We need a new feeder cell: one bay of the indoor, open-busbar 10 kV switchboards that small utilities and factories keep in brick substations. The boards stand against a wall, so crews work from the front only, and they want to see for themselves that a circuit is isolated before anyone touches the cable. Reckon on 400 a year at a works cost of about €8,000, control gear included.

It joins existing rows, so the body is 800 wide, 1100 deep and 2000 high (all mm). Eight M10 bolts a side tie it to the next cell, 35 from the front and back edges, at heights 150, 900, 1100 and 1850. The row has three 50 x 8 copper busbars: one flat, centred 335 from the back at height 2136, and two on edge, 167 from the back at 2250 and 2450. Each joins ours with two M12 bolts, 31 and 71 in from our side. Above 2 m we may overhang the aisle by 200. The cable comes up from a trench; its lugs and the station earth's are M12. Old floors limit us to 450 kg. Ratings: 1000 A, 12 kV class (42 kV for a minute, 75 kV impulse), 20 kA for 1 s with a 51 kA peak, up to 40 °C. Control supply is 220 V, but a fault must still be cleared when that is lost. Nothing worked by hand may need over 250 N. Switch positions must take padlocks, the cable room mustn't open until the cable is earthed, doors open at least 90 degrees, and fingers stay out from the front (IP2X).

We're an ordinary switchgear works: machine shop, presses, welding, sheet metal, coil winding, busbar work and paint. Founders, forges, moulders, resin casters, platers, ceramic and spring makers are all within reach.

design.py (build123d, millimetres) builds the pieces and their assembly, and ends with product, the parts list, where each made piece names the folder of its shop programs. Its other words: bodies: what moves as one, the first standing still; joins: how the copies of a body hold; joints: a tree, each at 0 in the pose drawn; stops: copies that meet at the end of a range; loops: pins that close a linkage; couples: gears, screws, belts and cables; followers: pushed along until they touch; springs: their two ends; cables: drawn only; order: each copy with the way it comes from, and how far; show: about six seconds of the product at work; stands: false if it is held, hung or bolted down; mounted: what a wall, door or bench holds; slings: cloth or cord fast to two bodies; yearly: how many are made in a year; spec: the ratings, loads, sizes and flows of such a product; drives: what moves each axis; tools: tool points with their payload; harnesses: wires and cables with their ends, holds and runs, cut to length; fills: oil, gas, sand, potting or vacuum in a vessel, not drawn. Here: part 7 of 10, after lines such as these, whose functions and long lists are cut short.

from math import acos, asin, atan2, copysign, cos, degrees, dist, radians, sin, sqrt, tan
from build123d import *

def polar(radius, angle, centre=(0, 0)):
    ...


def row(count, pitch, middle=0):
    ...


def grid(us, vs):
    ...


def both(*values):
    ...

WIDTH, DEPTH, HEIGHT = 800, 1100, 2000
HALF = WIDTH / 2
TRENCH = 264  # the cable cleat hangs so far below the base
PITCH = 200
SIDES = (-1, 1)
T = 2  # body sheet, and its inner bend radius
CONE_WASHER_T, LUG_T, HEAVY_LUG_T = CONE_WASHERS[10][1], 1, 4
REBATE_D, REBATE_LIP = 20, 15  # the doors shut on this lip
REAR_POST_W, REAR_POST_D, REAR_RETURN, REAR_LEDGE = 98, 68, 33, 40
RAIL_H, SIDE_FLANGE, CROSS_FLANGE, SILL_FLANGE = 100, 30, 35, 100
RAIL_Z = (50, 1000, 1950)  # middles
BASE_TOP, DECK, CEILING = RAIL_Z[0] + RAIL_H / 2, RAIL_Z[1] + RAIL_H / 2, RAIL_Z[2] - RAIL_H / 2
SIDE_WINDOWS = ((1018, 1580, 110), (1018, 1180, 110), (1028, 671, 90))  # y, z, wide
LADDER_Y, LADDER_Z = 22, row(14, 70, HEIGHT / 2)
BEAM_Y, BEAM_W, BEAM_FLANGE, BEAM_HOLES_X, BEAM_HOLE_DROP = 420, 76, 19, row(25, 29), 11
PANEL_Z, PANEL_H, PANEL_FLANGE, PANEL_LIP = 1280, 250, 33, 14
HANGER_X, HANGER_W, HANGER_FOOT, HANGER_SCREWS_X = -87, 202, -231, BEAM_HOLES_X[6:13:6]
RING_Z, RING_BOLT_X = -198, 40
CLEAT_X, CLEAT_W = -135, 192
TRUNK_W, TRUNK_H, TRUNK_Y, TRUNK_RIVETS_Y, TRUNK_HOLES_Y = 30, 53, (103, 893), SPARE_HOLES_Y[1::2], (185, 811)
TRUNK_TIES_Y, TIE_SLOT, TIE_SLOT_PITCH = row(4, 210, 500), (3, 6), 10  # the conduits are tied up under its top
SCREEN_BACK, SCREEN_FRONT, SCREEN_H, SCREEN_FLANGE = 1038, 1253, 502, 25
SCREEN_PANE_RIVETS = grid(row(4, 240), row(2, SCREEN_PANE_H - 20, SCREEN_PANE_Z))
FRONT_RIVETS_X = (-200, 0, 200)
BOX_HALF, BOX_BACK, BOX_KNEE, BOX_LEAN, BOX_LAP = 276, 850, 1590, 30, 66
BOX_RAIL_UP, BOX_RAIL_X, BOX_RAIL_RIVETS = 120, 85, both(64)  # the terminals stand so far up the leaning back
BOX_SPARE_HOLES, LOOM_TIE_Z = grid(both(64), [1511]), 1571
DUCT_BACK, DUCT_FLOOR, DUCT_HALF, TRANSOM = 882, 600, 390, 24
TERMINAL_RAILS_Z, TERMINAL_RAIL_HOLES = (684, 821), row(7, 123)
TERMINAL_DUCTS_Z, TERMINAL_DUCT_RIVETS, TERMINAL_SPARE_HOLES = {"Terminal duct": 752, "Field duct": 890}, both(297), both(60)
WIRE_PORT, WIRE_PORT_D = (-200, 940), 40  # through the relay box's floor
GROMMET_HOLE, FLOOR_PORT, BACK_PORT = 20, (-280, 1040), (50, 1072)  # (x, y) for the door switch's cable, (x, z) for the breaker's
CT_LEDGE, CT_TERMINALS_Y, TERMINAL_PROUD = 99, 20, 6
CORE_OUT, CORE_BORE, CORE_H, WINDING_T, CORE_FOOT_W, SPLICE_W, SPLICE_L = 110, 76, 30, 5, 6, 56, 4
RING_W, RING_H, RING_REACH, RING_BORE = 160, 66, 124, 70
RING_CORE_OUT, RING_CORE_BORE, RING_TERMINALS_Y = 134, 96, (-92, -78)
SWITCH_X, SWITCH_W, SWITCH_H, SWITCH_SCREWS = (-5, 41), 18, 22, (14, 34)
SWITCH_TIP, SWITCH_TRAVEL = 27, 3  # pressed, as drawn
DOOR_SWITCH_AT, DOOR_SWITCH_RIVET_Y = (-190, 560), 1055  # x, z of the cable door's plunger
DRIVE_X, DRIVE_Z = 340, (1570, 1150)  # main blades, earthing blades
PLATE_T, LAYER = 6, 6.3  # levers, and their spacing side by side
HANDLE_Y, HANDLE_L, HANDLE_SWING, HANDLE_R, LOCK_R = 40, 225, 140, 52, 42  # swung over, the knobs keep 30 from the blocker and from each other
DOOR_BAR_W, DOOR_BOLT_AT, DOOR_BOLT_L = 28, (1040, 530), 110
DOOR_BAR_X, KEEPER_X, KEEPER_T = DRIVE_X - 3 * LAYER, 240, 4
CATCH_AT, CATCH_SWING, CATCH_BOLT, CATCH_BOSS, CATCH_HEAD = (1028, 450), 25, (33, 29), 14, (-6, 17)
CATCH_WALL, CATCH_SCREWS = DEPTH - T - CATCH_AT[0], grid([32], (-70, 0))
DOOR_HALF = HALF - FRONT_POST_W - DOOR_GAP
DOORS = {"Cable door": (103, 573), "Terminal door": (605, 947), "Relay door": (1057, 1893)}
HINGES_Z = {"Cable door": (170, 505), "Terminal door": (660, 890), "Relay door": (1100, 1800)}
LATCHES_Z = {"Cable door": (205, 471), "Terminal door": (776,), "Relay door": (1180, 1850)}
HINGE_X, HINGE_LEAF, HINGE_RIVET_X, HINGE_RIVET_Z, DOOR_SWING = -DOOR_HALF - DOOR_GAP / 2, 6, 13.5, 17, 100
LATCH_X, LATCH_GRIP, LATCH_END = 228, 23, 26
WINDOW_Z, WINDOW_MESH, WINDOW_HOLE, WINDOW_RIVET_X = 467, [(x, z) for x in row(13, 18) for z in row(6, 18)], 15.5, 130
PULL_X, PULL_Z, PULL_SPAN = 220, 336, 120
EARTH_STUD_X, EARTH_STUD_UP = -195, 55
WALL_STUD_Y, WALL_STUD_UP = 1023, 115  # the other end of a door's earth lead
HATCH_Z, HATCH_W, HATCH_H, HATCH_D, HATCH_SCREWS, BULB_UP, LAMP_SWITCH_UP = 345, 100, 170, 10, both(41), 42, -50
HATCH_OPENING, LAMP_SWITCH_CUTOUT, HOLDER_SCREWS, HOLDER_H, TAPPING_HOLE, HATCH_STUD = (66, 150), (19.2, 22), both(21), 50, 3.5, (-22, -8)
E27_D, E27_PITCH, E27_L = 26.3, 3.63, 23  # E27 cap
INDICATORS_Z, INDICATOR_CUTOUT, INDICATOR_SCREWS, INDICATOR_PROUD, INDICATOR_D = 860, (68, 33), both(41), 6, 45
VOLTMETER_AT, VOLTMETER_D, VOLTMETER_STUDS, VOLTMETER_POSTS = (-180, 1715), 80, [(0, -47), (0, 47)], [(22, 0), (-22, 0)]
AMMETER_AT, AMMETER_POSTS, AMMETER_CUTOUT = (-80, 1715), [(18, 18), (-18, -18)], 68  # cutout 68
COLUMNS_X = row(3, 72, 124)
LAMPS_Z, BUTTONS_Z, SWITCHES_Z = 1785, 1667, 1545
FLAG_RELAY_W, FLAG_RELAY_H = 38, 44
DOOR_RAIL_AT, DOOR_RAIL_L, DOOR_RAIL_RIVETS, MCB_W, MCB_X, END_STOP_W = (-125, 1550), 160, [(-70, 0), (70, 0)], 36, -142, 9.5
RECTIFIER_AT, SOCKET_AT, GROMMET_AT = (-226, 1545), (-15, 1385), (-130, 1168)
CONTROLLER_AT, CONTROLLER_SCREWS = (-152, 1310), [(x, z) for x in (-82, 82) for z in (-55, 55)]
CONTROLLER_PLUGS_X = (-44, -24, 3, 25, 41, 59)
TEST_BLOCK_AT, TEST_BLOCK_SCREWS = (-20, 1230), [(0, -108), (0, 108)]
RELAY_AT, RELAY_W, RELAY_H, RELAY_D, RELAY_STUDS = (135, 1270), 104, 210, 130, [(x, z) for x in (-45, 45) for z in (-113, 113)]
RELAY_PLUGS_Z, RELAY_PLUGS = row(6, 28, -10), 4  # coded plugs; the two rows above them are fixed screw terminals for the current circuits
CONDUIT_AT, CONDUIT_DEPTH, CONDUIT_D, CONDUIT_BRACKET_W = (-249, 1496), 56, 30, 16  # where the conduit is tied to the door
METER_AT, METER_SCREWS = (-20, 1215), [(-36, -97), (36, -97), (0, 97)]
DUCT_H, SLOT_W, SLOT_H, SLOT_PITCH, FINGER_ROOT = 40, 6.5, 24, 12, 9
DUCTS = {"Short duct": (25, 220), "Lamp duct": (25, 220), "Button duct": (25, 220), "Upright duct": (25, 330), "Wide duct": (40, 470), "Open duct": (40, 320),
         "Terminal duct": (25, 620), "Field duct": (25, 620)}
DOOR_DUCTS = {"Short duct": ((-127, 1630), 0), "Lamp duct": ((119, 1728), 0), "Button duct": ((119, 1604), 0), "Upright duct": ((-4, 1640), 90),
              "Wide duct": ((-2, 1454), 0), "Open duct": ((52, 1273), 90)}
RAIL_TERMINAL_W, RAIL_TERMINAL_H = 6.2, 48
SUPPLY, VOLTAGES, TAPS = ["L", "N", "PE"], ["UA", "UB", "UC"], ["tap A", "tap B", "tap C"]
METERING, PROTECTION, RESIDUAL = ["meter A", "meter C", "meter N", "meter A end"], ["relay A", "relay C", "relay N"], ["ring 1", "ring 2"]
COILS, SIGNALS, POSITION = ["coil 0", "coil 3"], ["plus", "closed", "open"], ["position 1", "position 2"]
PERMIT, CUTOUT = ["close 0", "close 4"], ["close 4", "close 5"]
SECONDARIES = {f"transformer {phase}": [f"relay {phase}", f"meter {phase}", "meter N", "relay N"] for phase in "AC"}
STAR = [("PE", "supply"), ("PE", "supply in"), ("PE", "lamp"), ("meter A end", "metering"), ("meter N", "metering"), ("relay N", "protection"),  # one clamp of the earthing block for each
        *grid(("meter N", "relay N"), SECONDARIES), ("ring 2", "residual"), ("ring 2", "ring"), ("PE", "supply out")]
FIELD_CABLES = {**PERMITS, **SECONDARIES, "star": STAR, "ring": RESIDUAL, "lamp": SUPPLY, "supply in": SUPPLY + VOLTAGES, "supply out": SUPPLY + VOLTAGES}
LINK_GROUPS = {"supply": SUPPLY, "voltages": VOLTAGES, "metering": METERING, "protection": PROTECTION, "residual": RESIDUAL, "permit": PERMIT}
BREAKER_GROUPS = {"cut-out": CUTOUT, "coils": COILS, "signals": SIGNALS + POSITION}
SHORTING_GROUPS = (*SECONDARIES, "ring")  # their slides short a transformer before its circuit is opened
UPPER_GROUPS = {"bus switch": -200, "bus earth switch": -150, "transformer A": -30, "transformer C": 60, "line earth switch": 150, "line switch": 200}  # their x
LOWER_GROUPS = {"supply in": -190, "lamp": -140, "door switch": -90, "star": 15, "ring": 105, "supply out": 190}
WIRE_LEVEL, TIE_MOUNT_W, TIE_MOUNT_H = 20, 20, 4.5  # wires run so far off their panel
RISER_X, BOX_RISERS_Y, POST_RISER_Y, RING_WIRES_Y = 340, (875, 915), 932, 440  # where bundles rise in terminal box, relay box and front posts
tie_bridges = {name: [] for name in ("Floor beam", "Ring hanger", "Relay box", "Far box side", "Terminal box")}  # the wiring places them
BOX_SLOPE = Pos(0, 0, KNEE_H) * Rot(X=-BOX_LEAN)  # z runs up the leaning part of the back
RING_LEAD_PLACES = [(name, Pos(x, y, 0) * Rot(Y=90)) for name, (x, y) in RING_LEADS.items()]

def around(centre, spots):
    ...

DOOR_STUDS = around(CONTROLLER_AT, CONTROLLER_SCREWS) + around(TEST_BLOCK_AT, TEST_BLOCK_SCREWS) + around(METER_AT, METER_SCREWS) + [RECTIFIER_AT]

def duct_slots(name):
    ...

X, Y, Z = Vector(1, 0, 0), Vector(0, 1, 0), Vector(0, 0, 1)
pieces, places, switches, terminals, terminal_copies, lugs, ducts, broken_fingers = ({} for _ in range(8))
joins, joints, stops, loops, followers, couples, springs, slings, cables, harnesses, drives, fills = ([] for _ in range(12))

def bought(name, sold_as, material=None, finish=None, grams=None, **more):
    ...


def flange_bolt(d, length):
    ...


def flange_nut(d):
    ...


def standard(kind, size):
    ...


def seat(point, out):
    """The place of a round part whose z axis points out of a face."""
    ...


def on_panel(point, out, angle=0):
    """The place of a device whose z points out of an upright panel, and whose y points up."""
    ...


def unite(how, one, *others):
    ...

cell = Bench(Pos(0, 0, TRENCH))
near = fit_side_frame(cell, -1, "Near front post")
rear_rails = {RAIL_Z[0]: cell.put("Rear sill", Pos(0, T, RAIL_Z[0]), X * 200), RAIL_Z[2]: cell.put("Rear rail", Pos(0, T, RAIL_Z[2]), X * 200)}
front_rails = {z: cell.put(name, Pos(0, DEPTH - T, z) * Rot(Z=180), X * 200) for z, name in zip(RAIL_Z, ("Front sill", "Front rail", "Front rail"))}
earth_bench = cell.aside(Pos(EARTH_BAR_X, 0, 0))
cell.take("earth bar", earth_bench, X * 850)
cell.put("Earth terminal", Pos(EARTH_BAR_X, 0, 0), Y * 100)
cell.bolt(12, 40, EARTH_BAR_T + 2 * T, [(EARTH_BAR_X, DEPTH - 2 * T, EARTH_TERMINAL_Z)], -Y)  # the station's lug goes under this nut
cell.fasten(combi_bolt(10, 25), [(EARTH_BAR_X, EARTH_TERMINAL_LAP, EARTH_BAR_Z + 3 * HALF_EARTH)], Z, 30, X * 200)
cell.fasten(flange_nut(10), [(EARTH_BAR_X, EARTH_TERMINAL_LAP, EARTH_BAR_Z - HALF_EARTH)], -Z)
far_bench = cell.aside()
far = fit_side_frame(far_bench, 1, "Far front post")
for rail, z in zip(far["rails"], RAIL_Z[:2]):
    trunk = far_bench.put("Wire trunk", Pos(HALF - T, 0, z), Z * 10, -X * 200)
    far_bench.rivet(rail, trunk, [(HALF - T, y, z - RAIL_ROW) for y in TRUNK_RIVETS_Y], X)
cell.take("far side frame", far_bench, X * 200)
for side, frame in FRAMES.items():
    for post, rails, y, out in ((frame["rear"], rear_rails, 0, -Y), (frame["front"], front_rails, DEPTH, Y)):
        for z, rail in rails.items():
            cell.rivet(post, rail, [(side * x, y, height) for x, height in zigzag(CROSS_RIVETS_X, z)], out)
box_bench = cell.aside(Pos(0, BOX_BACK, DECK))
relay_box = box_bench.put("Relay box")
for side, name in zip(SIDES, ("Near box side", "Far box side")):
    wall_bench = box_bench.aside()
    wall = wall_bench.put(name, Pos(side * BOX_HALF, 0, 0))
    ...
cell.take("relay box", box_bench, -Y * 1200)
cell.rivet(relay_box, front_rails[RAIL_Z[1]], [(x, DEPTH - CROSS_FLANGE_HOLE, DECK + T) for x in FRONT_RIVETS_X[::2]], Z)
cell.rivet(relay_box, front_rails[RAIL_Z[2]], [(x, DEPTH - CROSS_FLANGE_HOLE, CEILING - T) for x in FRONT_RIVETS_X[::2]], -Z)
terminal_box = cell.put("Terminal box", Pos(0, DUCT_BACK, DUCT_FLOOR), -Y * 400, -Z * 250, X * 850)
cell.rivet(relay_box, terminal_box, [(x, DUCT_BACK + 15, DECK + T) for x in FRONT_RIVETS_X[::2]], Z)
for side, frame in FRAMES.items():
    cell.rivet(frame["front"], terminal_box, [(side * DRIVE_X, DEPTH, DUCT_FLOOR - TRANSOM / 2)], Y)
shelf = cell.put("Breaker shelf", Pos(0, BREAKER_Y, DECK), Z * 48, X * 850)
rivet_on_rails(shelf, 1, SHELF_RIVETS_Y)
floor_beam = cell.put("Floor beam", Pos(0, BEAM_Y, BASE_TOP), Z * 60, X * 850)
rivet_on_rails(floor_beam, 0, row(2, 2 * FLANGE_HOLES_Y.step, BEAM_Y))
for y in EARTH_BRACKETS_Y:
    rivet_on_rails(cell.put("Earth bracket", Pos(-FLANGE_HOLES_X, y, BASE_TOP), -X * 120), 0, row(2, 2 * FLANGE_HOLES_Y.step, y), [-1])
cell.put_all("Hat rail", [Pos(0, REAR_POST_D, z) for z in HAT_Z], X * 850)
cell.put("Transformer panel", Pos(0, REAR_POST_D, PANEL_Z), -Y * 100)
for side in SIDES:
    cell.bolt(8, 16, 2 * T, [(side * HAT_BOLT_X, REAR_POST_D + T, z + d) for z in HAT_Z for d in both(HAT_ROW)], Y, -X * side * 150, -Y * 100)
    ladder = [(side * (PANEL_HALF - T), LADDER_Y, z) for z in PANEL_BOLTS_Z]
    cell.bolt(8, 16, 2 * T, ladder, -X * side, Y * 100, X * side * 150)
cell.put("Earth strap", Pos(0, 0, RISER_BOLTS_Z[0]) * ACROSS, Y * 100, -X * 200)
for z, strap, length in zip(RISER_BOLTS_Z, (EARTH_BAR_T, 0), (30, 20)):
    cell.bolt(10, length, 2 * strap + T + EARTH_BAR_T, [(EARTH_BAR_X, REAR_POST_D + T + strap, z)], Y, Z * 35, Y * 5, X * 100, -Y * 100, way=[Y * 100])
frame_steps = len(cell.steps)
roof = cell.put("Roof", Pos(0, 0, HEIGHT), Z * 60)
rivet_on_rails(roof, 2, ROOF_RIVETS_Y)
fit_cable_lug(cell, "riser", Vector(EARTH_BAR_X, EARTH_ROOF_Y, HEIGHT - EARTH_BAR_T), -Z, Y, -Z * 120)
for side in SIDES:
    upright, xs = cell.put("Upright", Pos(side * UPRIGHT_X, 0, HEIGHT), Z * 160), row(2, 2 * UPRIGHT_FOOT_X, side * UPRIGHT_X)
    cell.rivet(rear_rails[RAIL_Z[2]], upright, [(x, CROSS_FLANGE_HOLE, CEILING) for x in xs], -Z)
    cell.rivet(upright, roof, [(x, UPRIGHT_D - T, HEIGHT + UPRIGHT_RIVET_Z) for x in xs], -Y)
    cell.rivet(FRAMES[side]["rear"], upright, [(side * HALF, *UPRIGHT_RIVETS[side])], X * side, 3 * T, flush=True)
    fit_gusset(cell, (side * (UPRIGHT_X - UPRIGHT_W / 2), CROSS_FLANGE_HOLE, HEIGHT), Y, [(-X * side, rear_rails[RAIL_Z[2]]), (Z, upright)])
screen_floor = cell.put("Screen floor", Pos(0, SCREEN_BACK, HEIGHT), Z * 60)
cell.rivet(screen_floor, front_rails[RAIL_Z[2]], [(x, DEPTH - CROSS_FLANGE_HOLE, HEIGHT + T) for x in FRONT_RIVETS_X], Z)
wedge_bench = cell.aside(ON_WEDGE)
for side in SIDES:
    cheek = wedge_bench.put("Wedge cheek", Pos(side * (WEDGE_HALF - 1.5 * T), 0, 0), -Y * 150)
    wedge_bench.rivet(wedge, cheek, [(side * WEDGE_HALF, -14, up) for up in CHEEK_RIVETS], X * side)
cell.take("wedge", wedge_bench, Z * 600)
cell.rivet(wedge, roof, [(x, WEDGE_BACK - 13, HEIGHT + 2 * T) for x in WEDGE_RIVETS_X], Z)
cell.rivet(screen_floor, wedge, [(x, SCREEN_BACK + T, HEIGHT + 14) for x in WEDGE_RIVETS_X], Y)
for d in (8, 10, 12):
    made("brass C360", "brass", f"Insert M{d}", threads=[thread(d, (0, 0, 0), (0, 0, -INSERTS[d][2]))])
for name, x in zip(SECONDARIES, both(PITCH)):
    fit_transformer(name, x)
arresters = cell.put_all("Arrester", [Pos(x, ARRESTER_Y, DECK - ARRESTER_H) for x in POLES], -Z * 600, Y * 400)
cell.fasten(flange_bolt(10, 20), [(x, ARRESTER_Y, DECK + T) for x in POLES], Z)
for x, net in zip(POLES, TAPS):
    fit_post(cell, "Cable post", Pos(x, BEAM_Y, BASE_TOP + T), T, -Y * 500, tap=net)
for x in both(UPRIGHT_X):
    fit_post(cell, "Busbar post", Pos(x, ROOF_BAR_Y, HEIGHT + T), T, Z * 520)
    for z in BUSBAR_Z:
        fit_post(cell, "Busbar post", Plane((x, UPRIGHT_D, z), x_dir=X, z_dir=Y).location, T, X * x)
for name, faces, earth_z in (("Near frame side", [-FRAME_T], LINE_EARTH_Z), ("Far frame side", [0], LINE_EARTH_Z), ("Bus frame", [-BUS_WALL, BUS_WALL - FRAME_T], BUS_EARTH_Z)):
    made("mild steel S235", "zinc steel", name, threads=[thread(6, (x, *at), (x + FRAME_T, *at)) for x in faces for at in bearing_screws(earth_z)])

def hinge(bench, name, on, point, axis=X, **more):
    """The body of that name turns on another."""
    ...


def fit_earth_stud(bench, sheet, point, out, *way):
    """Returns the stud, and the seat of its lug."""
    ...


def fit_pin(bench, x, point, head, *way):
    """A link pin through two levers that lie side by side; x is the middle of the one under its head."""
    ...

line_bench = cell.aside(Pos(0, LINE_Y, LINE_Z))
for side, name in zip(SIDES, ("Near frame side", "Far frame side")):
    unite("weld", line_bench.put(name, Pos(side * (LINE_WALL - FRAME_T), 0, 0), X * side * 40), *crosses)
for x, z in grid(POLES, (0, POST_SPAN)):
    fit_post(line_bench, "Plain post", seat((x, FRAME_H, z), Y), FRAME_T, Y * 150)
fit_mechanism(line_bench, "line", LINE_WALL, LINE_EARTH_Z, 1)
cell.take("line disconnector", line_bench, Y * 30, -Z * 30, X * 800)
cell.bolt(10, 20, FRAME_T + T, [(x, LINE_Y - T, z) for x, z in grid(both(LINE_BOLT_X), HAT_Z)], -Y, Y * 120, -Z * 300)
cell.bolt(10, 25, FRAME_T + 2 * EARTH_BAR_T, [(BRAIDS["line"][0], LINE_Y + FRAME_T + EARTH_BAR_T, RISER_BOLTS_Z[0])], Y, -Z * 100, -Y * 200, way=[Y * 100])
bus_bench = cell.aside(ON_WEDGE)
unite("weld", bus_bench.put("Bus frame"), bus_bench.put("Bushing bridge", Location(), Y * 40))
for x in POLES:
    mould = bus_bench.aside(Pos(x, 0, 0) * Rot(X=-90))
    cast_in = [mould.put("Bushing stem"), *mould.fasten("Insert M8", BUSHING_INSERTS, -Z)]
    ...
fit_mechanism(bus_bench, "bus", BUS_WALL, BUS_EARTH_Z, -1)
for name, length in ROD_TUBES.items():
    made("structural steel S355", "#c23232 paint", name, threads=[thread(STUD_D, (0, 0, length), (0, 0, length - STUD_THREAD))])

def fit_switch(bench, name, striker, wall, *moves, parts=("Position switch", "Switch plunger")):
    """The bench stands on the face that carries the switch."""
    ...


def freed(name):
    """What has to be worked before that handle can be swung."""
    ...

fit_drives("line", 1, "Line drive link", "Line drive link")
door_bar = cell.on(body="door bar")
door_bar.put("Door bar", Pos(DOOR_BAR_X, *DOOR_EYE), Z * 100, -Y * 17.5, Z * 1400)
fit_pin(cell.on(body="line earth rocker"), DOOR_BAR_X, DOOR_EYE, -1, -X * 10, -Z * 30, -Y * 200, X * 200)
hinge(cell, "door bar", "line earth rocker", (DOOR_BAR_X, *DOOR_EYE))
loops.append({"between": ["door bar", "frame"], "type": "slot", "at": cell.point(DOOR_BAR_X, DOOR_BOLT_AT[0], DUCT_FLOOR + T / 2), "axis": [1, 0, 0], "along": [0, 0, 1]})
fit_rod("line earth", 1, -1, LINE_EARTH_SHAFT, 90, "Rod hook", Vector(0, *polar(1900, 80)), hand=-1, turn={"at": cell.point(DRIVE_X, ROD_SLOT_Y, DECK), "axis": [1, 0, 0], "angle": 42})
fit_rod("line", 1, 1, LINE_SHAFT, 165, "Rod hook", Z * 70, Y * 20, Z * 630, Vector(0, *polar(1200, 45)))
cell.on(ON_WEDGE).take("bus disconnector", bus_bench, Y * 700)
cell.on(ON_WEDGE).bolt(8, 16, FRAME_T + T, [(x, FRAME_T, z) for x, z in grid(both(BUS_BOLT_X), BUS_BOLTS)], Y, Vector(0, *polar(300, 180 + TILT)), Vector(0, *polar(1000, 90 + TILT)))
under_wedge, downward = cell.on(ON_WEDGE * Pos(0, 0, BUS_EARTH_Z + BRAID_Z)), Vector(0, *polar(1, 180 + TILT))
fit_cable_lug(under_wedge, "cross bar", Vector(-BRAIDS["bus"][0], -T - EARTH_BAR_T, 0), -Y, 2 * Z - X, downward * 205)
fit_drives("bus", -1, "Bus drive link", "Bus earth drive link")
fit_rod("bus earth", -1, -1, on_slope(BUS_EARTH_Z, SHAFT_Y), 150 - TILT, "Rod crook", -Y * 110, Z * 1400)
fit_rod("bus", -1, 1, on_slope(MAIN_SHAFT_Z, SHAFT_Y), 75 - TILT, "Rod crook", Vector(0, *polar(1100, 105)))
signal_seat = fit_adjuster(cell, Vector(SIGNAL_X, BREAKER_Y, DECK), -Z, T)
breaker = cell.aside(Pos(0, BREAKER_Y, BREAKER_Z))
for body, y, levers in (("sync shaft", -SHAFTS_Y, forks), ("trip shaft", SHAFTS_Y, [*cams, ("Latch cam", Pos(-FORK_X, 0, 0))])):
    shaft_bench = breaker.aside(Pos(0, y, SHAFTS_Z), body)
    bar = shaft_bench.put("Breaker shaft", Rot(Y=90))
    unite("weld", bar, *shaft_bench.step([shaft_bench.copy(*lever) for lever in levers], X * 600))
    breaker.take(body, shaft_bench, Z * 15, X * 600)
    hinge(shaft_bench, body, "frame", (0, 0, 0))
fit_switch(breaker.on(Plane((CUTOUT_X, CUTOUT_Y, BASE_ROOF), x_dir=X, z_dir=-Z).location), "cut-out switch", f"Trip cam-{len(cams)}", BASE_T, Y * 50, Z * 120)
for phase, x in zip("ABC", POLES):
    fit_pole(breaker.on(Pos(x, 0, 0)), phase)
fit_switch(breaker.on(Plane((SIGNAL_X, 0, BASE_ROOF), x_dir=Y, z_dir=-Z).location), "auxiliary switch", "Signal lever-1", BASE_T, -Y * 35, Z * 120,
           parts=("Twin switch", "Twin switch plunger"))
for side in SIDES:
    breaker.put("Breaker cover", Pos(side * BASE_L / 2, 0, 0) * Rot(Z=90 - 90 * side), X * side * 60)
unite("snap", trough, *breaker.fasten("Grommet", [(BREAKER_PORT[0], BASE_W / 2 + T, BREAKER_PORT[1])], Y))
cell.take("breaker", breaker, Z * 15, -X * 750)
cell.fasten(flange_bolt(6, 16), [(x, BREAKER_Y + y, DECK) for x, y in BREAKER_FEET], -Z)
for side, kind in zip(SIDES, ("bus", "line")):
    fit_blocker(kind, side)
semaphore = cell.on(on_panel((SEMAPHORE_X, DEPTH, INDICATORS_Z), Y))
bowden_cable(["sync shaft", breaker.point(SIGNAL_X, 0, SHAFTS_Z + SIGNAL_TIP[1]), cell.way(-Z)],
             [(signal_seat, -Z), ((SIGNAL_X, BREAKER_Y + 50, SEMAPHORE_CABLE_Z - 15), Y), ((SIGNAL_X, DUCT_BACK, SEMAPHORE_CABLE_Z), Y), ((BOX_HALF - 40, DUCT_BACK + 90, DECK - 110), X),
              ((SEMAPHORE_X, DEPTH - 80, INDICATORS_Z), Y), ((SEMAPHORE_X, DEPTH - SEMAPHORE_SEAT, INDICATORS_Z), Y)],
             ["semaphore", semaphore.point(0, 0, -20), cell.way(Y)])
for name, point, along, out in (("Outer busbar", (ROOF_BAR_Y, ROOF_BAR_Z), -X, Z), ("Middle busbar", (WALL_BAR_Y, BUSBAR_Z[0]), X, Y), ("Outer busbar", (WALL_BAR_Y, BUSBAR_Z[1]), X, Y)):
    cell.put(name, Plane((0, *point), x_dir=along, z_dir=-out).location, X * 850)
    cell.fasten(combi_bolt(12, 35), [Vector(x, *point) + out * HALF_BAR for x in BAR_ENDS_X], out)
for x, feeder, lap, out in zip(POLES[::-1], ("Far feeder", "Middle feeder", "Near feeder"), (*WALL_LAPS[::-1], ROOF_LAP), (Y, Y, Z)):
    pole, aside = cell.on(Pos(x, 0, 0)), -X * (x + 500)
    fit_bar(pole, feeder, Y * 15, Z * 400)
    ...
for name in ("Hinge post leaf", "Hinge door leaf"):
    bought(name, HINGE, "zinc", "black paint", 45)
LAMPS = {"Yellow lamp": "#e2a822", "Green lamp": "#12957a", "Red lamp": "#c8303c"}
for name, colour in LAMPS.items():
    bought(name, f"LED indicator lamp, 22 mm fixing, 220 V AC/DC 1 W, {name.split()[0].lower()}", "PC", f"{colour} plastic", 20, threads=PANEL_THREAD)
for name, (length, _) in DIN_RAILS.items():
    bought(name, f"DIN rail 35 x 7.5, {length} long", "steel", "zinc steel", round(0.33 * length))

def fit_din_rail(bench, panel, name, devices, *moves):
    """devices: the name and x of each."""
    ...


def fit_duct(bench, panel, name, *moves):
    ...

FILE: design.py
def equip_relay_door(bench, door):
    def outside(at):
        return on_panel((at[0], 0, at[1]), Y)

    def inside(at, angle=0):
        return on_panel((at[0], -T, at[1]), -Y, angle)

    def behind(spots, depth=T):
        return [(x, -depth, z) for x, z in spots]

    unite("weld", door, bench.put("Conduit bracket", Pos(CONDUIT_AT[0] + CONDUIT_D / 2, -T, CONDUIT_AT[1]), -Y * 40))
    meter_studs = around(METER_AT, METER_SCREWS)
    studs = ([at for at in DOOR_STUDS if at not in meter_studs], 0, -Y), (meter_studs, T, Y)
    for spots, depth, out in studs:
        unite("press", door, *bench.put_all(standard("Clinch stud", "M4x10"), [seat(point, out) for point in behind(spots, depth)], -out * 40))
    buttons, knobs = (grid(COLUMNS_X[1:], [z]) for z in (BUTTONS_Z, SWITCHES_Z))
    flags, lamps = grid(COLUMNS_X[:1], (BUTTONS_Z, SWITCHES_Z)), grid(COLUMNS_X, [LAMPS_Z])
    fronts = {"Push button": buttons, "Switch knob": knobs, "Service socket": [SOCKET_AT], "Flag relay": flags, "Ammeter": [AMMETER_AT], "Voltmeter": [VOLTMETER_AT],
              "Protection relay": [RELAY_AT], "Energy meter": [METER_AT], **{name: [at] for name, at in zip(LAMPS, lamps)}}
    for name, spots in fronts.items():
        bench.put_all(name, map(outside, spots), Y * 200)
    unite("snap", door, bench.put("Grommet", outside(GROMMET_AT), Y * 200))
    bench.fasten("Panel nut", behind(lamps + [SOCKET_AT]), -Y, 200)
    bench.fasten(standard("Nut", "M4"), behind(around(VOLTMETER_AT, VOLTMETER_STUDS) + around(RELAY_AT, RELAY_STUDS)), -Y, 200)
    for name, spots in {"Contact block": buttons, "Switch body": knobs, "Flag relay clamp": flags, "Ammeter clamp": [AMMETER_AT]}.items():
        bench.put_all(name, map(outside, spots), -Y * 200)
    unite("snap", "Ammeter-1", "Ammeter clamp-1")
    for name in ("Relay plugs", "Relay terminals"):
        bench.put(name, outside(RELAY_AT) * Pos(0, 0, -RELAY_D), -Y * 60)
    for name, at in (("Controller", CONTROLLER_AT), ("Test block", TEST_BLOCK_AT), ("Rectifier", RECTIFIER_AT)):
        bench.put(name, inside(at), -Y * 200)
    for spots, depth, out in studs:
        bench.fasten(standard("Nut", "M4"), [out * (T + 4) + point for point in behind(spots, depth)], out, 200)
    on_rail = row(3, MCB_W, MCB_X - DOOR_RAIL_AT[0])
    fit_din_rail(bench.on(inside(DOOR_RAIL_AT)), door, "Door rail", [*grid(["Miniature breaker"], on_rail), ("End stop", on_rail[-1] + (MCB_W + END_STOP_W) / 2)], Z * 200)
    for name, (at, angle) in DOOR_DUCTS.items():
        fit_duct(bench.on(inside(at, angle)), door, name, Z * 200)


def equip_cable_door(bench, door):
    unite("weld", door, bench.put("Door keeper", Pos(KEEPER_X, DOOR_BOLT_AT[0] - DEPTH, DOOR_BOLT_AT[1]), -Y * 40))
    pane = bench.put("Window pane", Pos(0, -2 * T, WINDOW_Z), -Y * 60)
    bench.rivet(pane, door, [(x, -2 * T, WINDOW_Z) for x in both(WINDOW_RIVET_X)], -Y)
    bench.put("Door pull", Pos(PULL_X, 0, PULL_Z), Y * 60)
    bench.fasten(standard("Hex bolt", "M6x10"), [(PULL_X, -T, z) for z in row(2, PULL_SPAN, PULL_Z)], -Y)


def hang_door(name, wall, wall_x, equip=None, first=()):
    """first: what has to be worked before it opens, beside its latches."""
    body = name.lower()
    bench = cell.aside(Pos(0, DEPTH, 0), body)
    door = bench.put(name, Pos(0, 0, DOORS[name][0]))
    z = DOORS[name][0] + EARTH_STUD_UP
    lugs[body] = [fit_earth_stud(bench.on(Pos(0, -DEPTH, 0)), door, Vector(EARTH_STUD_X, DEPTH - T, z), -Y),
                  fit_earth_stud(cell, wall, Vector(wall_x, WALL_STUD_Y, z + WALL_STUD_UP), X, 200, Y * 200)]
    latches = {f"{body} latch {k}": z for k, z in enumerate(LATCHES_Z[name], 1)}
    hinge(bench, body, "frame", (HINGE_X, HINGE_LEAF, HINGES_Z[name][0]), Z, range=[0, DOOR_SWING], after=dict(first) | dict.fromkeys(latches, 90), holds_by="hand")
    for latch, z in latches.items():
        place = Plane((LATCH_X, 0, z), x_dir=X, z_dir=Y).location
        unit = bench.step([bench.copy("Latch housing", place), bench.copy("Latch insert", place, latch)], Y * 60)
        bench.fasten("Panel nut", [(LATCH_X, -T, z)], -Y)
        bench.on(body=latch).put("Latch tongue", place, -Y * 40)
        bench.on(body=latch).fasten(flange_bolt(5, 10), [(LATCH_X, -LATCH_END, z)], -Y)
        hinge(bench, latch, body, (LATCH_X, 0, z), Y, range=[0, 90], holds_by=unit)
    if equip:
        equip(bench, door)
    hooked_in = {"at": cell.point(DOOR_HALF, DEPTH - REBATE_D, 0), "axis": [0, 0, 1], "angle": -3}
    cell.take(body, bench, Y * 0.3, Vector(*polar(14, 177)), Y * 400, turn=hooked_in)
    for z in HINGES_Z[name]:
        place = Pos(HINGE_X, DEPTH + HINGE_LEAF, z)
        leaves = cell.step([cell.copy("Hinge post leaf", place), cell.copy("Hinge door leaf", place, body)], Y * 200)
        for side, on, leaf, sheet in zip(SIDES, ("frame", body), leaves, (near["front"], door)):
            cell.on(place, on).rivet(leaf, sheet, [(side * HINGE_RIVET_X, 0, d) for d in both(HINGE_RIVET_Z)], Y, HINGE_LEAF + T)
    stops.extend([{"joint": body, "at": 0, "between": [door, far["front"]]}, {"joint": body, "at": DOOR_SWING, "between": [door, leaves[0]]}])


def terminal_block(ways, group):
    name, kind = "Terminal block", "rail terminal block"
    if group in SHORTING_GROUPS:
        name, kind = "Shorting terminal block", "rail terminal block with shorting slides for current transformers"
    if group == "star":
        name, kind = "Earthing terminal block", "green-yellow earthing terminal block, all ways bridged, with a metal foot that clamps the rail"
    return bought(f"{name} {ways} ways", f"{kind}, {ways} ways, 4 mm2 32 A", "PA6", "#9bb52c plastic" if group == "star" else "grey plastic", 9 * ways)


def fit_terminals(panel, rail, place, blocks, *moves):
    """blocks: by the x of its middle from the rail's, the groups of nets that a block carries."""
    devices = []
    for middle, groups in blocks.items():
        ways = [(name, net) for name, nets in groups.items() for net in nets]
        for (name, net), x in zip(ways, row(len(ways), RAIL_TERMINAL_W, middle)):
            terminals.setdefault(name, {})[net] = Plane(place * Pos(-x, 0, WIRE_LEVEL))
        devices.append((terminal_block(len(ways), name), -middle))
    for groups, copy in zip(blocks.values(), fit_din_rail(cell.on(place), panel, rail, devices, *moves)):
        terminal_copies.update(dict.fromkeys(groups, copy))


def on_box_slope(x, up, off=WIRE_LEVEL):
    """A point inside the relay box, so far up its leaning back and so far off it."""
    return (Pos(0, BOX_BACK, DECK) * BOX_SLOPE * Pos(x, T + off, up)).position


fit_terminals(relay_box, "Box rail", on_panel(on_box_slope(BOX_RAIL_X, BOX_RAIL_UP, 0), Y.rotate(Axis.X, -BOX_LEAN)), {0: LINK_GROUPS | BREAKER_GROUPS}, Z * 450)
for z, groups in zip(TERMINAL_RAILS_Z, (LOWER_GROUPS, UPPER_GROUPS)):
    fit_terminals(terminal_box, "Terminal rail", on_panel((0, DUCT_BACK + T, z), Y), {x: {name: FIELD_CABLES[name]} for name, x in groups.items()}, Z * 130, Y * (SIDE_WINDOWS[2][1] - z), X * 800)
for name, z in TERMINAL_DUCTS_Z.items():
    fit_duct(cell.on(on_panel((0, DUCT_BACK + T, z), Y)), terminal_box, name, Z * 120, Y * (SIDE_WINDOWS[2][1] - z), X * 800)
door_switch = cell.aside(Pos(DOOR_SWITCH_AT[0], DEPTH - T - SWITCH_TIP, DOOR_SWITCH_AT[1]))
switch_bracket = door_switch.put("Switch bracket")
fit_switch(door_switch.on(Plane((0, 0, 0), x_dir=-X, z_dir=Y).location), "door switch", "Cable door-1", T, Z * 40)
cell.take("door switch", door_switch, -Z * 60, Y * 100)
cell.rivet(switch_bracket, terminal_box, [(DOOR_SWITCH_AT[0] - u, DOOR_SWITCH_RIVET_Y, DUCT_FLOOR - T) for u in SWITCH_SCREWS], -Z)
unite("snap", terminal_box, *cell.fasten("Grommet", [(*FLOOR_PORT, DUCT_FLOOR + T)], Z))
unite("snap", relay_box, *cell.fasten("Grommet", [(BACK_PORT[0], BOX_BACK + T, BACK_PORT[1])], Y, 300))
unite("snap", relay_box, *cell.fasten("Large grommet", [(*WIRE_PORT, DECK + T)], Z))
lugs["star"] = fit_earth_stud(cell, terminal_box, Vector(terminals["star"][STAR[0]].origin.X, DUCT_BACK + 120, DUCT_FLOOR + T), Z, 30, Y * 200)
indicator = cell.on(on_panel((-DRIVE_X, DEPTH, INDICATORS_Z), Y))
indicator.put("Voltage indicator", Location(), Z * 80)
indicator.fasten(standard("Tapping screw", "4.2x13"), [(u, 0, INDICATOR_PROUD) for u in INDICATOR_SCREWS], Z)
lugs["indicator"] = fit_earth_stud(cell, near["front"], Vector(T - HALF, WALL_STUD_Y, INDICATORS_Z + 40), X, 200, Y * 200)
hatch = cell.aside(on_panel((-DRIVE_X, DEPTH, HATCH_Z), Y))
hatch_plate = hatch.put("Lamp hatch")
unite("press", hatch_plate, *hatch.fasten(standard("Clinch nut", "M5"), [(u, 0, HATCH_D) for u in HATCH_SCREWS], Z))
hatch_stud, hatch_lug = fit_earth_stud(hatch, hatch_plate, Vector(*HATCH_STUD, HATCH_D - T), -Z)
lugs["hatch"] = hatch_stud, Vector(hatch.point(*hatch_lug)) - Z * TRENCH
unite("snap", hatch_plate, hatch.put("Lamp switch", Pos(0, LAMP_SWITCH_UP, HATCH_D), Z * 40))
holder = hatch.on(Pos(0, BULB_UP, HATCH_D - T) * Rot(Y=180))
holder.put("Lamp holder", Location(), Z * 40)
holder.fasten(standard("Pan screw", "M4x8"), [(0, v, -T) for v in HOLDER_SCREWS], -Z)
holder.put("Bulb", Pos(0, 0, HOLDER_H - E27_L), Z * 40)
cell.take("lamp hatch", hatch, Y * 200)
cell.fasten(flange_bolt(5, 16), [(u - DRIVE_X, DEPTH - T, HATCH_Z) for u in HATCH_SCREWS], -Y, 40, X * DRIVE_X, Y * 400)
hang_door("Cable door", near["front"], T - HALF, equip_cable_door, {**freed("line earth"), "line earth handle": HANDLE_SWING})
catch_bench = cell.aside(Pos(DOOR_BAR_X, *CATCH_AT))
catch_bench.put("Catch bracket", Pos(LAYER, 0, 0))
pawl = catch_bench.on(Rot(X=CATCH_SWING), "door catch")
door_catch = pawl.put("Door catch", Location(), -X * 40)
fit_pin(catch_bench, 0, (0, 0), -1)
push_rod = pawl.aside(Pos(0, *CATCH_BOLT))
catch_bolt = push_rod.put(standard("Hex bolt", f"M10x{DOOR_BOLT_L}"), seat((16 - DOOR_BOLT_L, 0, 0), -X))
push_rod.put(flange_nut(10), seat((-PLATE_T / 2, 0, 0), -X), X * 40)
pawl.take("catch bolt", push_rod, -X * 40)
cell.take("door catch", catch_bench, -Z * 30, -Y * 250, X * 300)
cell.fasten(flange_bolt(10, 20), [(DOOR_BAR_X + LAYER + x, DEPTH, CATCH_AT[1] + z) for x, z in CATCH_SCREWS], Y)
hinge(catch_bench, "door catch", "frame", (0, 0, 0), -X, range=[-1, CATCH_SWING])
followers.append({"joint": "door catch", "between": [catch_bolt, "Door keeper-1"], "toward": 1})
stops.append({"joint": "door catch", "at": CATCH_SWING, "between": [door_catch, far["front"]]})
door_bolt = door_bar.aside(Pos(DOOR_BAR_X, *DOOR_BOLT_AT))
door_bolt.put(standard("Hex bolt", f"M10x{DOOR_BOLT_L}"), seat((16 - DOOR_BOLT_L, 0, 0), -X))
door_bolt.put(flange_nut(10), seat((-PLATE_T / 2, 0, 0), -X), X * 40)
cell.take("door bolt", door_bolt, -X * 22, Z * 30, -Y * 200, X * 300)
door_bar.fasten(flange_nut(10), [(DOOR_BAR_X + PLATE_T / 2, *DOOR_BOLT_AT)], X, 16, -Y * 200, X * 300)
hang_door("Terminal door", near["front"], T - HALF)
hang_door("Relay door", "Near box side-1", -BOX_HALF, equip_relay_door)

screen_bench = cell.aside(Pos(0, SCREEN_FRONT, HEIGHT))
screen = screen_bench.put("Screen")
screen_pane = screen_bench.put("Screen pane", Pos(0, -2 * T, 0), -Y * 60)
screen_bench.rivet(screen_pane, screen, [(x, -2 * T, z) for x, z in SCREEN_PANE_RIVETS], -Y)
cell.take("screen", screen_bench, Y * 250)
cell.rivet(screen, screen_floor, [(x, SCREEN_FRONT, HEIGHT + 14) for x in FRONT_RIVETS_X], Y)

# The earth-fault transformer hangs in the cable trench; it is unscrewed for transport
HANGER_Y = BEAM_Y - BEAM_W / 2
hanger = cell.put("Ring hanger", Pos(HANGER_X, HANGER_Y, RING_Z), -Z * 150)
cell.fasten(standard("Tapping screw", "6.3x16"), [(x, HANGER_Y - T, BASE_TOP + T - BEAM_HOLE_DROP) for x in HANGER_SCREWS_X], -Y)
cell.put("Cable cleat", Pos(CLEAT_X, HANGER_Y, RING_Z), Y * 100)
mould = cell.aside(Pos(HANGER_X, HANGER_Y + T + RING_REACH, RING_Z))
ring_core = mould.put("Ring core")
cast_in = [mould.put("Ring winding", in_place="wound"), mould.put("Ring foot", Location(), -Y * 40)]
unite("glue", ring_core, *cast_in)
RING_MOUTHS = [Vector(RING_W / 2 + TERMINAL_PROUD, y, 0) for y in RING_TERMINALS_Y]
ring_posts = mould.fasten("Secondary terminal", RING_MOUTHS, X)
for post, (name, place) in zip(ring_posts, RING_LEAD_PLACES):
    cast_in += [post, mould.put(name, place, -Y * (SPLICE_L + 1), Z * 40)]
    unite("solder", cast_in[-1], cast_in[0], post)
cast_in += mould.fasten("Insert M10", [(x, -RING_REACH, 0) for x in both(RING_BOLT_X)], -Y)
ring_body = mould.put("Ring body", Location(), Z * 100)
joins.extend([ring_body, piece, "overmould"] for piece in (ring_core, *cast_in))
mould.fasten("Terminal screw", [mouth + X * LUG_T for mouth in RING_MOUTHS], X)
cell.take("ring transformer", mould, Y * 100)
cell.fasten(flange_bolt(10, 20), [(HANGER_X + x, HANGER_Y - T, RING_Z) for x in both(RING_BOLT_X)], -Y)

# ---------------------------------------------------------------- Wiring

bought("Tie mount", "cable tie mount 20 x 20, self-adhesive", "PA6", "white plastic", 1)
END_LENGTHS = {"ferrule": 5, "ring": 11, "spade": 12, "solder": 1}
WIRES = {**dict.fromkeys(("meter", "relay", "ring"), (2.5, "white", 5)), **dict.fromkeys(VOLTAGES, (1.5, "white", 0.1)),  # by a net's first word: mm2, colour, amps
         "L": (1.5, "white", 5), "N": (1.5, "blue", 5), "PE": (1.5, "green-yellow", 0), "coil": (1.5, "red", 6)}  # the coils take 25 A for 40 ms to close, and 5 A reversed to trip
CONTROL_WIRE = (1, "red", 0.5)
TERMINAL_PANEL, TRUNK_X, TRUNK_TOP = DUCT_BACK + T, HALF - 2 * T - TRUNK_W / 2, TRUNK_H - RAIL_H / 2
bare_frame = cell.aside()  # the tie mounts are stuck on before the roof is

class Harness:
    """The pins of a net are wired in the order in which they are named. A run lists ends, holds and points; the methods give back its open tail."""

    def __init__(self, name, bench=cell, wire=None, apart=False, star=()):
        """apart: each device has wires of its own to its terminals; star: the (net, group) that have a wire of their own to the earthing block."""
        self.bench, self.wire, self.apart, self.star, self.stations, self.pins = bench, wire, apart, star, {}, {}
        self.ends, self.holds, self.runs, self.wires = {}, {}, [], []
        harnesses.append({"name": name, "ends": self.ends, "holds": self.holds, "runs": self.runs, "wires": self.wires})

    def connect(self, net, start, end):
        area, colour, amps = self.wire or WIRES.get(net.split(">")[0].split()[0], CONTROL_WIRE)
        self.wires.append([net, start, end, f"{area} mm2 {colour}", amps])

    def end(self, name, on, by, pins, out, stud=None):
        """pins: the place of each net; stud: the axis of the screws that ring lugs lie on."""
        at = sum(pins.values(), Vector()) / len(pins)
        self.ends[name] = {**({"on": on} if on else {}), "by": by, "at": self.bench.point(*at), "out": self.bench.way(out),
                           "pins": {str(k): self.bench.point(*pin) for k, pin in enumerate(pins.values(), 1)}, **({"row": self.bench.way(stud)} if stud else {})}
        self.stations[name] = at + out * END_LENGTHS.get(by.split()[0], 0)
        for k, net in enumerate(pins, 1):
            net, group = net if net in STAR else (net, name.removesuffix(" terminals"))
            key = net, (self.apart or (net, group) in self.star) and group
            if key in self.pins:
                self.connect(net, self.pins[key], f"{name}.{k}")
            self.pins[key] = f"{name}.{k}"
        return [name, self.stations[name] + out * 4]

    def row(self, name, on, middle, out, nets, pitch=5, along=X, by="ferrule"):
        return self.end(name, on, by, {net: Vector(middle) + along * u for net, u in zip(nets, row(len(nets), pitch))}, out)

    def strip(self, group, up, only=()):
        """The wires of a group of rail terminals, on its upper or lower side."""
        ways = {net: way for net, way in terminals[group].items() if net in (only or terminals[group])}
        out = next(iter(ways.values())).y_dir * up
        return self.end(f"{group} terminals", terminal_copies[group], "ferrule", {net: way.origin + out * RAIL_TERMINAL_H / 2 for net, way in ways.items()}, out)

    def hold(self, at, along, **how):
        name = f"{'tie' if how else 'branch'} {len(self.holds) + 1}"
        self.holds[name], self.stations[name] = {**how, "at": self.bench.point(*at), "along": self.bench.way(along)}, Vector(at)
        return name

    def place(self, item):
        return self.stations[item] if isinstance(item, str) else Vector(item)

    def run(self, *via, free=None, **how):
        """It is dressed along its points, unless it has a free length."""
        way = [self.place(item) for item in via]
        corners = [self.bench.point(*b) for a, b, c in zip(way, way[1:], way[2:]) if (b - a).get_angle(c - b) > 1]
        self.runs.append({"via": [via[0], free or 0, *corners, via[-1]], **how, **({"dressed": True} if free is None else {})})
        return [via[-1]]

    def tie(self, run, sheet, point, out, along, d, **how):
        """Ties a bundle of that diameter to a sheet: through two slots if that is an inner one, else to a mount."""
        place, name, holder, at = Plane(point, x_dir=along, z_dir=out).location, sheet.removesuffix("-1"), sheet, Vector(point) + out * (1 + d / 2)
        if name in tie_bridges:
            tie_bridges[name].append(places[name][0].inverse() * cell.at * place)
        else:
            holder, at = bare_frame.put("Tie mount", place, out * 40), Vector(point) + out * (TIE_MOUNT_H + d / 2)
            unite("glue", sheet, holder)
        return [*self.run(*run, at - along * (10 + d), self.hold(at, along, tie=holder), **how), at + along * (10 + d)]

    def tie_in_trunk(self, run, trunk, ys, z, cover):
        for y in ys:
            at = Vector(TRUNK_X, y, z)
            run = [*self.run(*run, at - Y * 25, self.hold(at, Y, tie=trunk), cover=cover), at + Y * 25]
        return run

    def gather(self, branches, through, way):
        """The branches join, one after another, a straight trunk that runs that way."""
        def foot(branch):
            return Vector(through) + way * (self.place(branch[-1]) - through).dot(way)

        first, *others = sorted(branches, key=lambda branch: foot(branch).dot(way))
        trunk = first if foot(first) == self.place(first[-1]) else [*first, foot(first)]
        for branch in others:
            fork = foot(branch) + way * (20 if self.single(branch) else 22)
            if len(trunk) > 1 or (fork - self.place(trunk[0])).dot(way) > 4:
                trunk = self.run(*trunk, self.hold(fork, way))
            self.run(*branch, foot(branch), *trunk)
        return trunk

    def single(self, branch):
        return branch[0] in self.ends and len(self.ends[branch[0]]["pins"]) == 1

    def duct(self, name, branches, way, laid_in=(), level=WIRE_LEVEL):
        """Single wires enter by the nearest slot, bundles where fingers are snapped out."""
        plane, slots, entered = Plane(ducts[name]), duct_slots(name), []
        for branch in branches:
            u, v, _ = plane.to_local_coords(self.place(branch[-1]))
            side = 1 if v > 0 else -1
            if self.single(branch):
                branch = [*branch, plane.from_local_coords((min(slots, key=lambda slot: abs(slot - u)), side * (DUCTS[name][0] / 2 + 3), level))]
            else:
                broken_fingers[name] |= {(finger, side) for finger in row(len(slots) - 1, SLOT_PITCH) if abs(finger - u) < 10}
            entered.append(branch)
        return self.gather([*entered, *laid_in], plane.from_local_coords((0, 0, level)), way)


def behind_door(at, dx=0, dz=0, depth=T + WIRE_LEVEL):
    return Vector(at[0] + dx, DEPTH - depth, at[1] + dz)


def wire_relay_door():
    loom, into = Harness("Relay door"), {name: [] for name in DOOR_DUCTS}

    def poles(copy, at, high, above, below, pitch=18, depth=27):
        """A device with clamps at its top and its foot: for each, the duct and the nets."""
        for up, (duct, nets) in zip((1, -1), (above, below)):
            into[duct] += [loom.row(f"{copy} {net}", copy, behind_door(at, u, up * high / 2, depth), Z * up, [net]) for net, u in zip(nets, row(len(nets), pitch))]

    rail = loom.gather([loom.strip(group, -1) for group in LINK_GROUPS | BREAKER_GROUPS], on_box_slope(0, BOX_RAIL_UP - 65), -X)
    for k, x in enumerate(row(3, MCB_W, MCB_X), 1):
        poles(f"Miniature breaker-{k}", (x, DOOR_RAIL_AT[1]), 85, ("Short duct", ["L", "N"]), ("Wide duct", [f"L{k}", f"N{k}"]))

    groups = {"coils": COILS, "currents": ["relay A", "relay A fed", "relay C", "relay C fed"], "orders": ["common", "trip", CUTOUT[1], *POSITION],
              "fault": ["plus", "alarm"], "generator": ["generator 1", "generator 2"], "supply": ["L1", "N1", "PE"]}
    into["Wide duct"] += [loom.row(f"controller {name}", "Controller-1", behind_door(CONTROLLER_AT, u, 90, 26), Z, nets) for (name, nets), u in zip(groups.items(), CONTROLLER_PLUGS_X)]
    socket = loom.row("service socket", "Service socket-1", behind_door(SOCKET_AT, depth=18), -Y, groups["generator"], 8, by="solder")
    into["Wide duct"].append([*socket, behind_door(SOCKET_AT, depth=38), behind_door(SOCKET_AT, -8, 24, 34), behind_door(SOCKET_AT, -15, 42)])

    plugs = {"supply": ["L2", "N2", "PE"], "trip": ["common", "protection trip"], "flags": ["plus", "overcurrent", "earth fault"], "inputs": ["closed", "minus"],
             "residual": RESIDUAL, "currents": ["relay A fed", "relay C fed", "relay N"]}
    sockets = [("Relay plugs-1", 5) if k < RELAY_PLUGS else ("Relay terminals-1", 10) for k in range(len(plugs))]
    laid_in = [[*loom.row(f"relay {name}", copy, behind_door(RELAY_AT, 0, v, RELAY_D + 16), -Y, nets, pitch),
                behind_door(RELAY_AT, 0, v, RELAY_D + 42), behind_door(RELAY_AT, -68, v, RELAY_D + 25), behind_door(RELAY_AT, -83, v, 60)]
               for (name, nets), (copy, pitch), v in zip(plugs.items(), sockets, RELAY_PLUGS_Z)]

    tabs = {net: behind_door(RECTIFIER_AT, u, v, 24) for net, (u, v) in zip(("L3", "plus", "minus", "N3"), grid(both(9), both(9)))}
    into["Wide duct"].append([*loom.end("rectifier", "Rectifier-1", "spade 6.3", tabs, -Y), behind_door(RECTIFIER_AT, depth=56), behind_door(RECTIFIER_AT, 14, -32, 50),
                              behind_door(RECTIFIER_AT, 32, -55)])

    for k, (z, net, duct) in enumerate(((BUTTONS_Z, "overcurrent", "Button duct"), (SWITCHES_Z, "earth fault", "Wide duct")), 1):
        at = COLUMNS_X[0], z
        for side, name, nets in ((-1, "coil", [net, "minus"]), (1, "contact", ["plus", "alarm"])):
            end = loom.row(f"{net} flag {name}", f"Flag relay-{k}", behind_door(at, side * FLAG_RELAY_W / 2, -10, 62), X * side, nets, 10, Z)
            into[duct].append([*end, behind_door(at, side * 42, -10, 62), behind_door(at, side * 36, -22, 30), behind_door(at, side * 18, -40)])
    for k, (x, top, foot) in enumerate(zip(COLUMNS_X[1:], ("trip", "local"), ("protection trip", "common")), 1):
        poles(f"Switch body-{k}", (x, SWITCHES_Z), 44, ("Button duct", [top]), ("Wide duct", [foot]))
    for k, (x, top, foot) in enumerate(zip(COLUMNS_X[1:], ("common", "local"), ("trip", PERMIT[0])), 1):
        poles(f"Contact block-{k}", (x + 8, BUTTONS_Z), 42, ("Lamp duct", [top]), ("Button duct", [foot]))
    for name, x, signal in zip(LAMPS, COLUMNS_X, ("alarm", "open", "closed")):
        at = x, LAMPS_Z
        into["Lamp duct"] += [[*loom.row(f"{name} {net}", f"{name}-1", behind_door(at, side * 10.5, 0, 42), X * side, [net]), behind_door(at, side * 30, 0, 42),
                               behind_door(at, side * 28, -24)] for side, net in zip(SIDES, (signal, "minus"))]

    tested = [*VOLTAGES, "meter A", "meter A return", "meter C", "meter N"]
    to_meter = []
    for net, v in zip(tested, row(len(tested), -2 * SLOT_PITCH, 7)):
        into["Open duct"].append(loom.row(f"test block {net}", "Test block-1", behind_door(TEST_BLOCK_AT, 29, v), X, [net]))
        to_meter.append(loom.row(f"test block {net} out", "Test block-1", behind_door(TEST_BLOCK_AT, -29, v), -X, [f"{net} out"]))
    meter = loom.row("energy meter", "Energy meter-1", behind_door(METER_AT, 0, -90, -25), -Z, [f"{net} out" for net in tested], 7)
    loom.run(*loom.gather(to_meter, behind_door(TEST_BLOCK_AT, -55), -Z), behind_door(TEST_BLOCK_AT, -55, -105), behind_door(GROMMET_AT, 0, -40, 25),
             behind_door(GROMMET_AT, depth=25), behind_door(GROMMET_AT, depth=-25), behind_door(GROMMET_AT, 0, -85, -25), behind_door(METER_AT, 0, -132, -25), *meter[::-1], cover="white sleeve")

    for name, at, studs, depth, nets in (("Voltmeter", VOLTMETER_AT, VOLTMETER_POSTS, 56, ["UA", "UB"]), ("Ammeter", AMMETER_AT, AMMETER_POSTS, 56, ["meter A return", "meter A end"])):
        for net, (u, v) in zip(nets, studs):
            lug = loom.end(f"{name} {net}", f"{name}-1", "ring M5", {net: behind_door(at, -u, v, depth)}, -Z, -Y)
            slots = [DOOR_DUCTS["Short duct"][0][0] + slot - at[0] for slot in duct_slots("Short duct")]
            nearest = min(slots, key=lambda slot: abs(slot + u))
            into["Short duct"].append([*lug, behind_door(at, -u, -49, depth), behind_door(at, nearest, -53)])

    into["Upright duct"] = [loom.duct(name, into[name], way) for name, way in (("Short duct", X), ("Lamp duct", -X), ("Button duct", -X))]
    into["Wide duct"] += [loom.duct("Upright duct", into["Upright duct"], -Z), loom.duct("Open duct", into["Open duct"], Z, laid_in)]
    start, duct_z = behind_door(CONDUIT_AT, depth=CONDUIT_DEPTH), DOOR_DUCTS["Wide duct"][0][1]
    loop = loom.run(*loom.duct("Wide duct", into["Wide duct"], -X), behind_door((start.X + 3, duct_z), depth=27), (start.X, start.Y, duct_z + 14), loom.hold(start, Z, tie="Conduit bracket-1"))
    fixed = loom.tie(rail, relay_box, (-130, BOX_BACK + T, LOOM_TIE_Z), Y, -X, CONDUIT_D)
    loom.run(*loop, start + (5, -40, 130), start + (20, -140, 130), fixed[0], free=405, cover="conduit 22")


def wire_terminal_box():
    """The links between its terminals, and on to the relay box. The transformers' returns and every PE wire meet at the earthing block."""
    link, floor = Harness("Link", star=STAR), DECK + T
    branches = [link.strip(group, up) for up, groups in ((1, LOWER_GROUPS), (-1, UPPER_GROUPS)) for group in reversed(groups)]
    run = link.run(*link.duct("Terminal duct", branches, -X), link.hold((50 - RISER_X, TERMINAL_PANEL + WIRE_LEVEL, TERMINAL_DUCTS_Z["Terminal duct"]), -X), **{"in": "Terminal duct-1"})
    run = link.tie([*run, link.place(run[0]) - X * 60], terminal_box, (-RISER_X, TERMINAL_PANEL, DECK - 130), Y, Z, 17, cover="sleeve")
    run = [*run, (-RISER_X, TERMINAL_PANEL + 15, DECK - 60), (*WIRE_PORT, DECK - 60), (*WIRE_PORT, DECK + 45), (WIRE_PORT[0] + 90, WIRE_PORT[1], DECK + 45)]
    run = link.tie(run, relay_box, (20, WIRE_PORT[1], floor), Z, X, 17, cover="sleeve")
    rise_to_box_rail(link, [*run, (BOX_HALF - 12, BOX_RISERS_Y[1], floor + 10)], LINK_GROUPS, BOX_RISERS_Y[1], 105, 17)


def rise_to_box_rail(harness, run, groups, y, above, d):
    """Up the relay box's far wall, clear of its panel, and along the leaning back so far above the terminals."""
    wall, level = BOX_HALF, on_box_slope(BOX_HALF - 1 - d / 2, BOX_RAIL_UP + above)
    for z in row(3, 200, DECK + 340):
        run = harness.tie(run, "Far box side-1", (wall, y, z), -X, Z, d, cover="sleeve")
    harness.run(*run, level, *harness.gather([harness.strip(group, 1) for group in groups], level, X), cover="ties")


def wire_star_earth():
    """From the earthing block to a stud of its own."""
    lead, (stud, lug) = Harness("Star earth", wire=(4, "flex green-yellow", 0)), lugs["star"]
    clamp = lead.strip("star", -1, only=STAR[:1])
    x, y, _ = clamp[1]
    lead.run(clamp[0], (x, y + 20, lug.Z + 12), lead.end("frame", stud, "ring M6", {"PE": lug}, -Y, Z)[0], free=120)


def field_end(harness, groups, side, level):
    """From the terminals of these groups to the end of the upper duct; returns the way back."""
    trunk = harness.duct("Field duct", [harness.strip(group, 1) for group in groups], X * side, level=level)
    return [(side * RISER_X, TERMINAL_PANEL + level, TERMINAL_DUCTS_Z["Field duct"]), *trunk]


def wire_transformers():
    loom, top, trunk_z, cover = Harness("Transformers", apart=True), PANEL_Z + PANEL_H / 2, RAIL_Z[1] + TRUNK_TOP - 11, "conduit 16"
    first, second = (loom.end(name, lugs[name][1][0], "ring M5", dict(zip(nets, (mouth for _, mouth in lugs[name]))), -Y, Z) for name, nets in SECONDARIES.items())
    line = Vector(0, REAR_POST_D - 20, top + 12)
    run = loom.tie([first[0], line - X * PITCH], "Transformer panel-1", (-PITCH + 80, line.Y, top), Z, X, 14)
    run = loom.tie(run, "Transformer panel-1", (PITCH - 110, line.Y, top), Z, X, 14, cover="conduit 11")
    run = loom.run(*run, loom.hold(line + X * (PITCH + 30), X), cover="conduit 11")
    loom.run(second[0], line + X * PITCH, *run)
    rung = Vector(HALF - REAR_POST_W + 13, (LADDER_Y + REAR_RETURN) / 2, LADDER_Z[8])  # tied through a spare hole of the rear post
    run = loom.run(*run, line + X * (rung.X + 45), rung + (20, 18, 85), rung + Z * 30, loom.hold(rung, -Z, tie=far["rear"]), cover=cover)
    run = loom.tie_in_trunk([*run, rung - Z * 36, (TRUNK_X, rung.Y, trunk_z - 7)], "Wire trunk-2", TRUNK_TIES_Y, trunk_z, cover)
    run = loom.run(*run, loom.hold((TRUNK_X, TRUNK_Y[1], trunk_z), Y), cover=cover)
    run = loom.tie([*run, (TRUNK_X, TRUNK_Y[1] + 25, trunk_z), (RISER_X, TRUNK_Y[1] + 25, trunk_z)], terminal_box, (RISER_X, TERMINAL_PANEL, trunk_z - 55), Y, -Z, 12, cover="ties")
    loom.run(run[0], *field_end(loom, SECONDARIES, 1, 15))
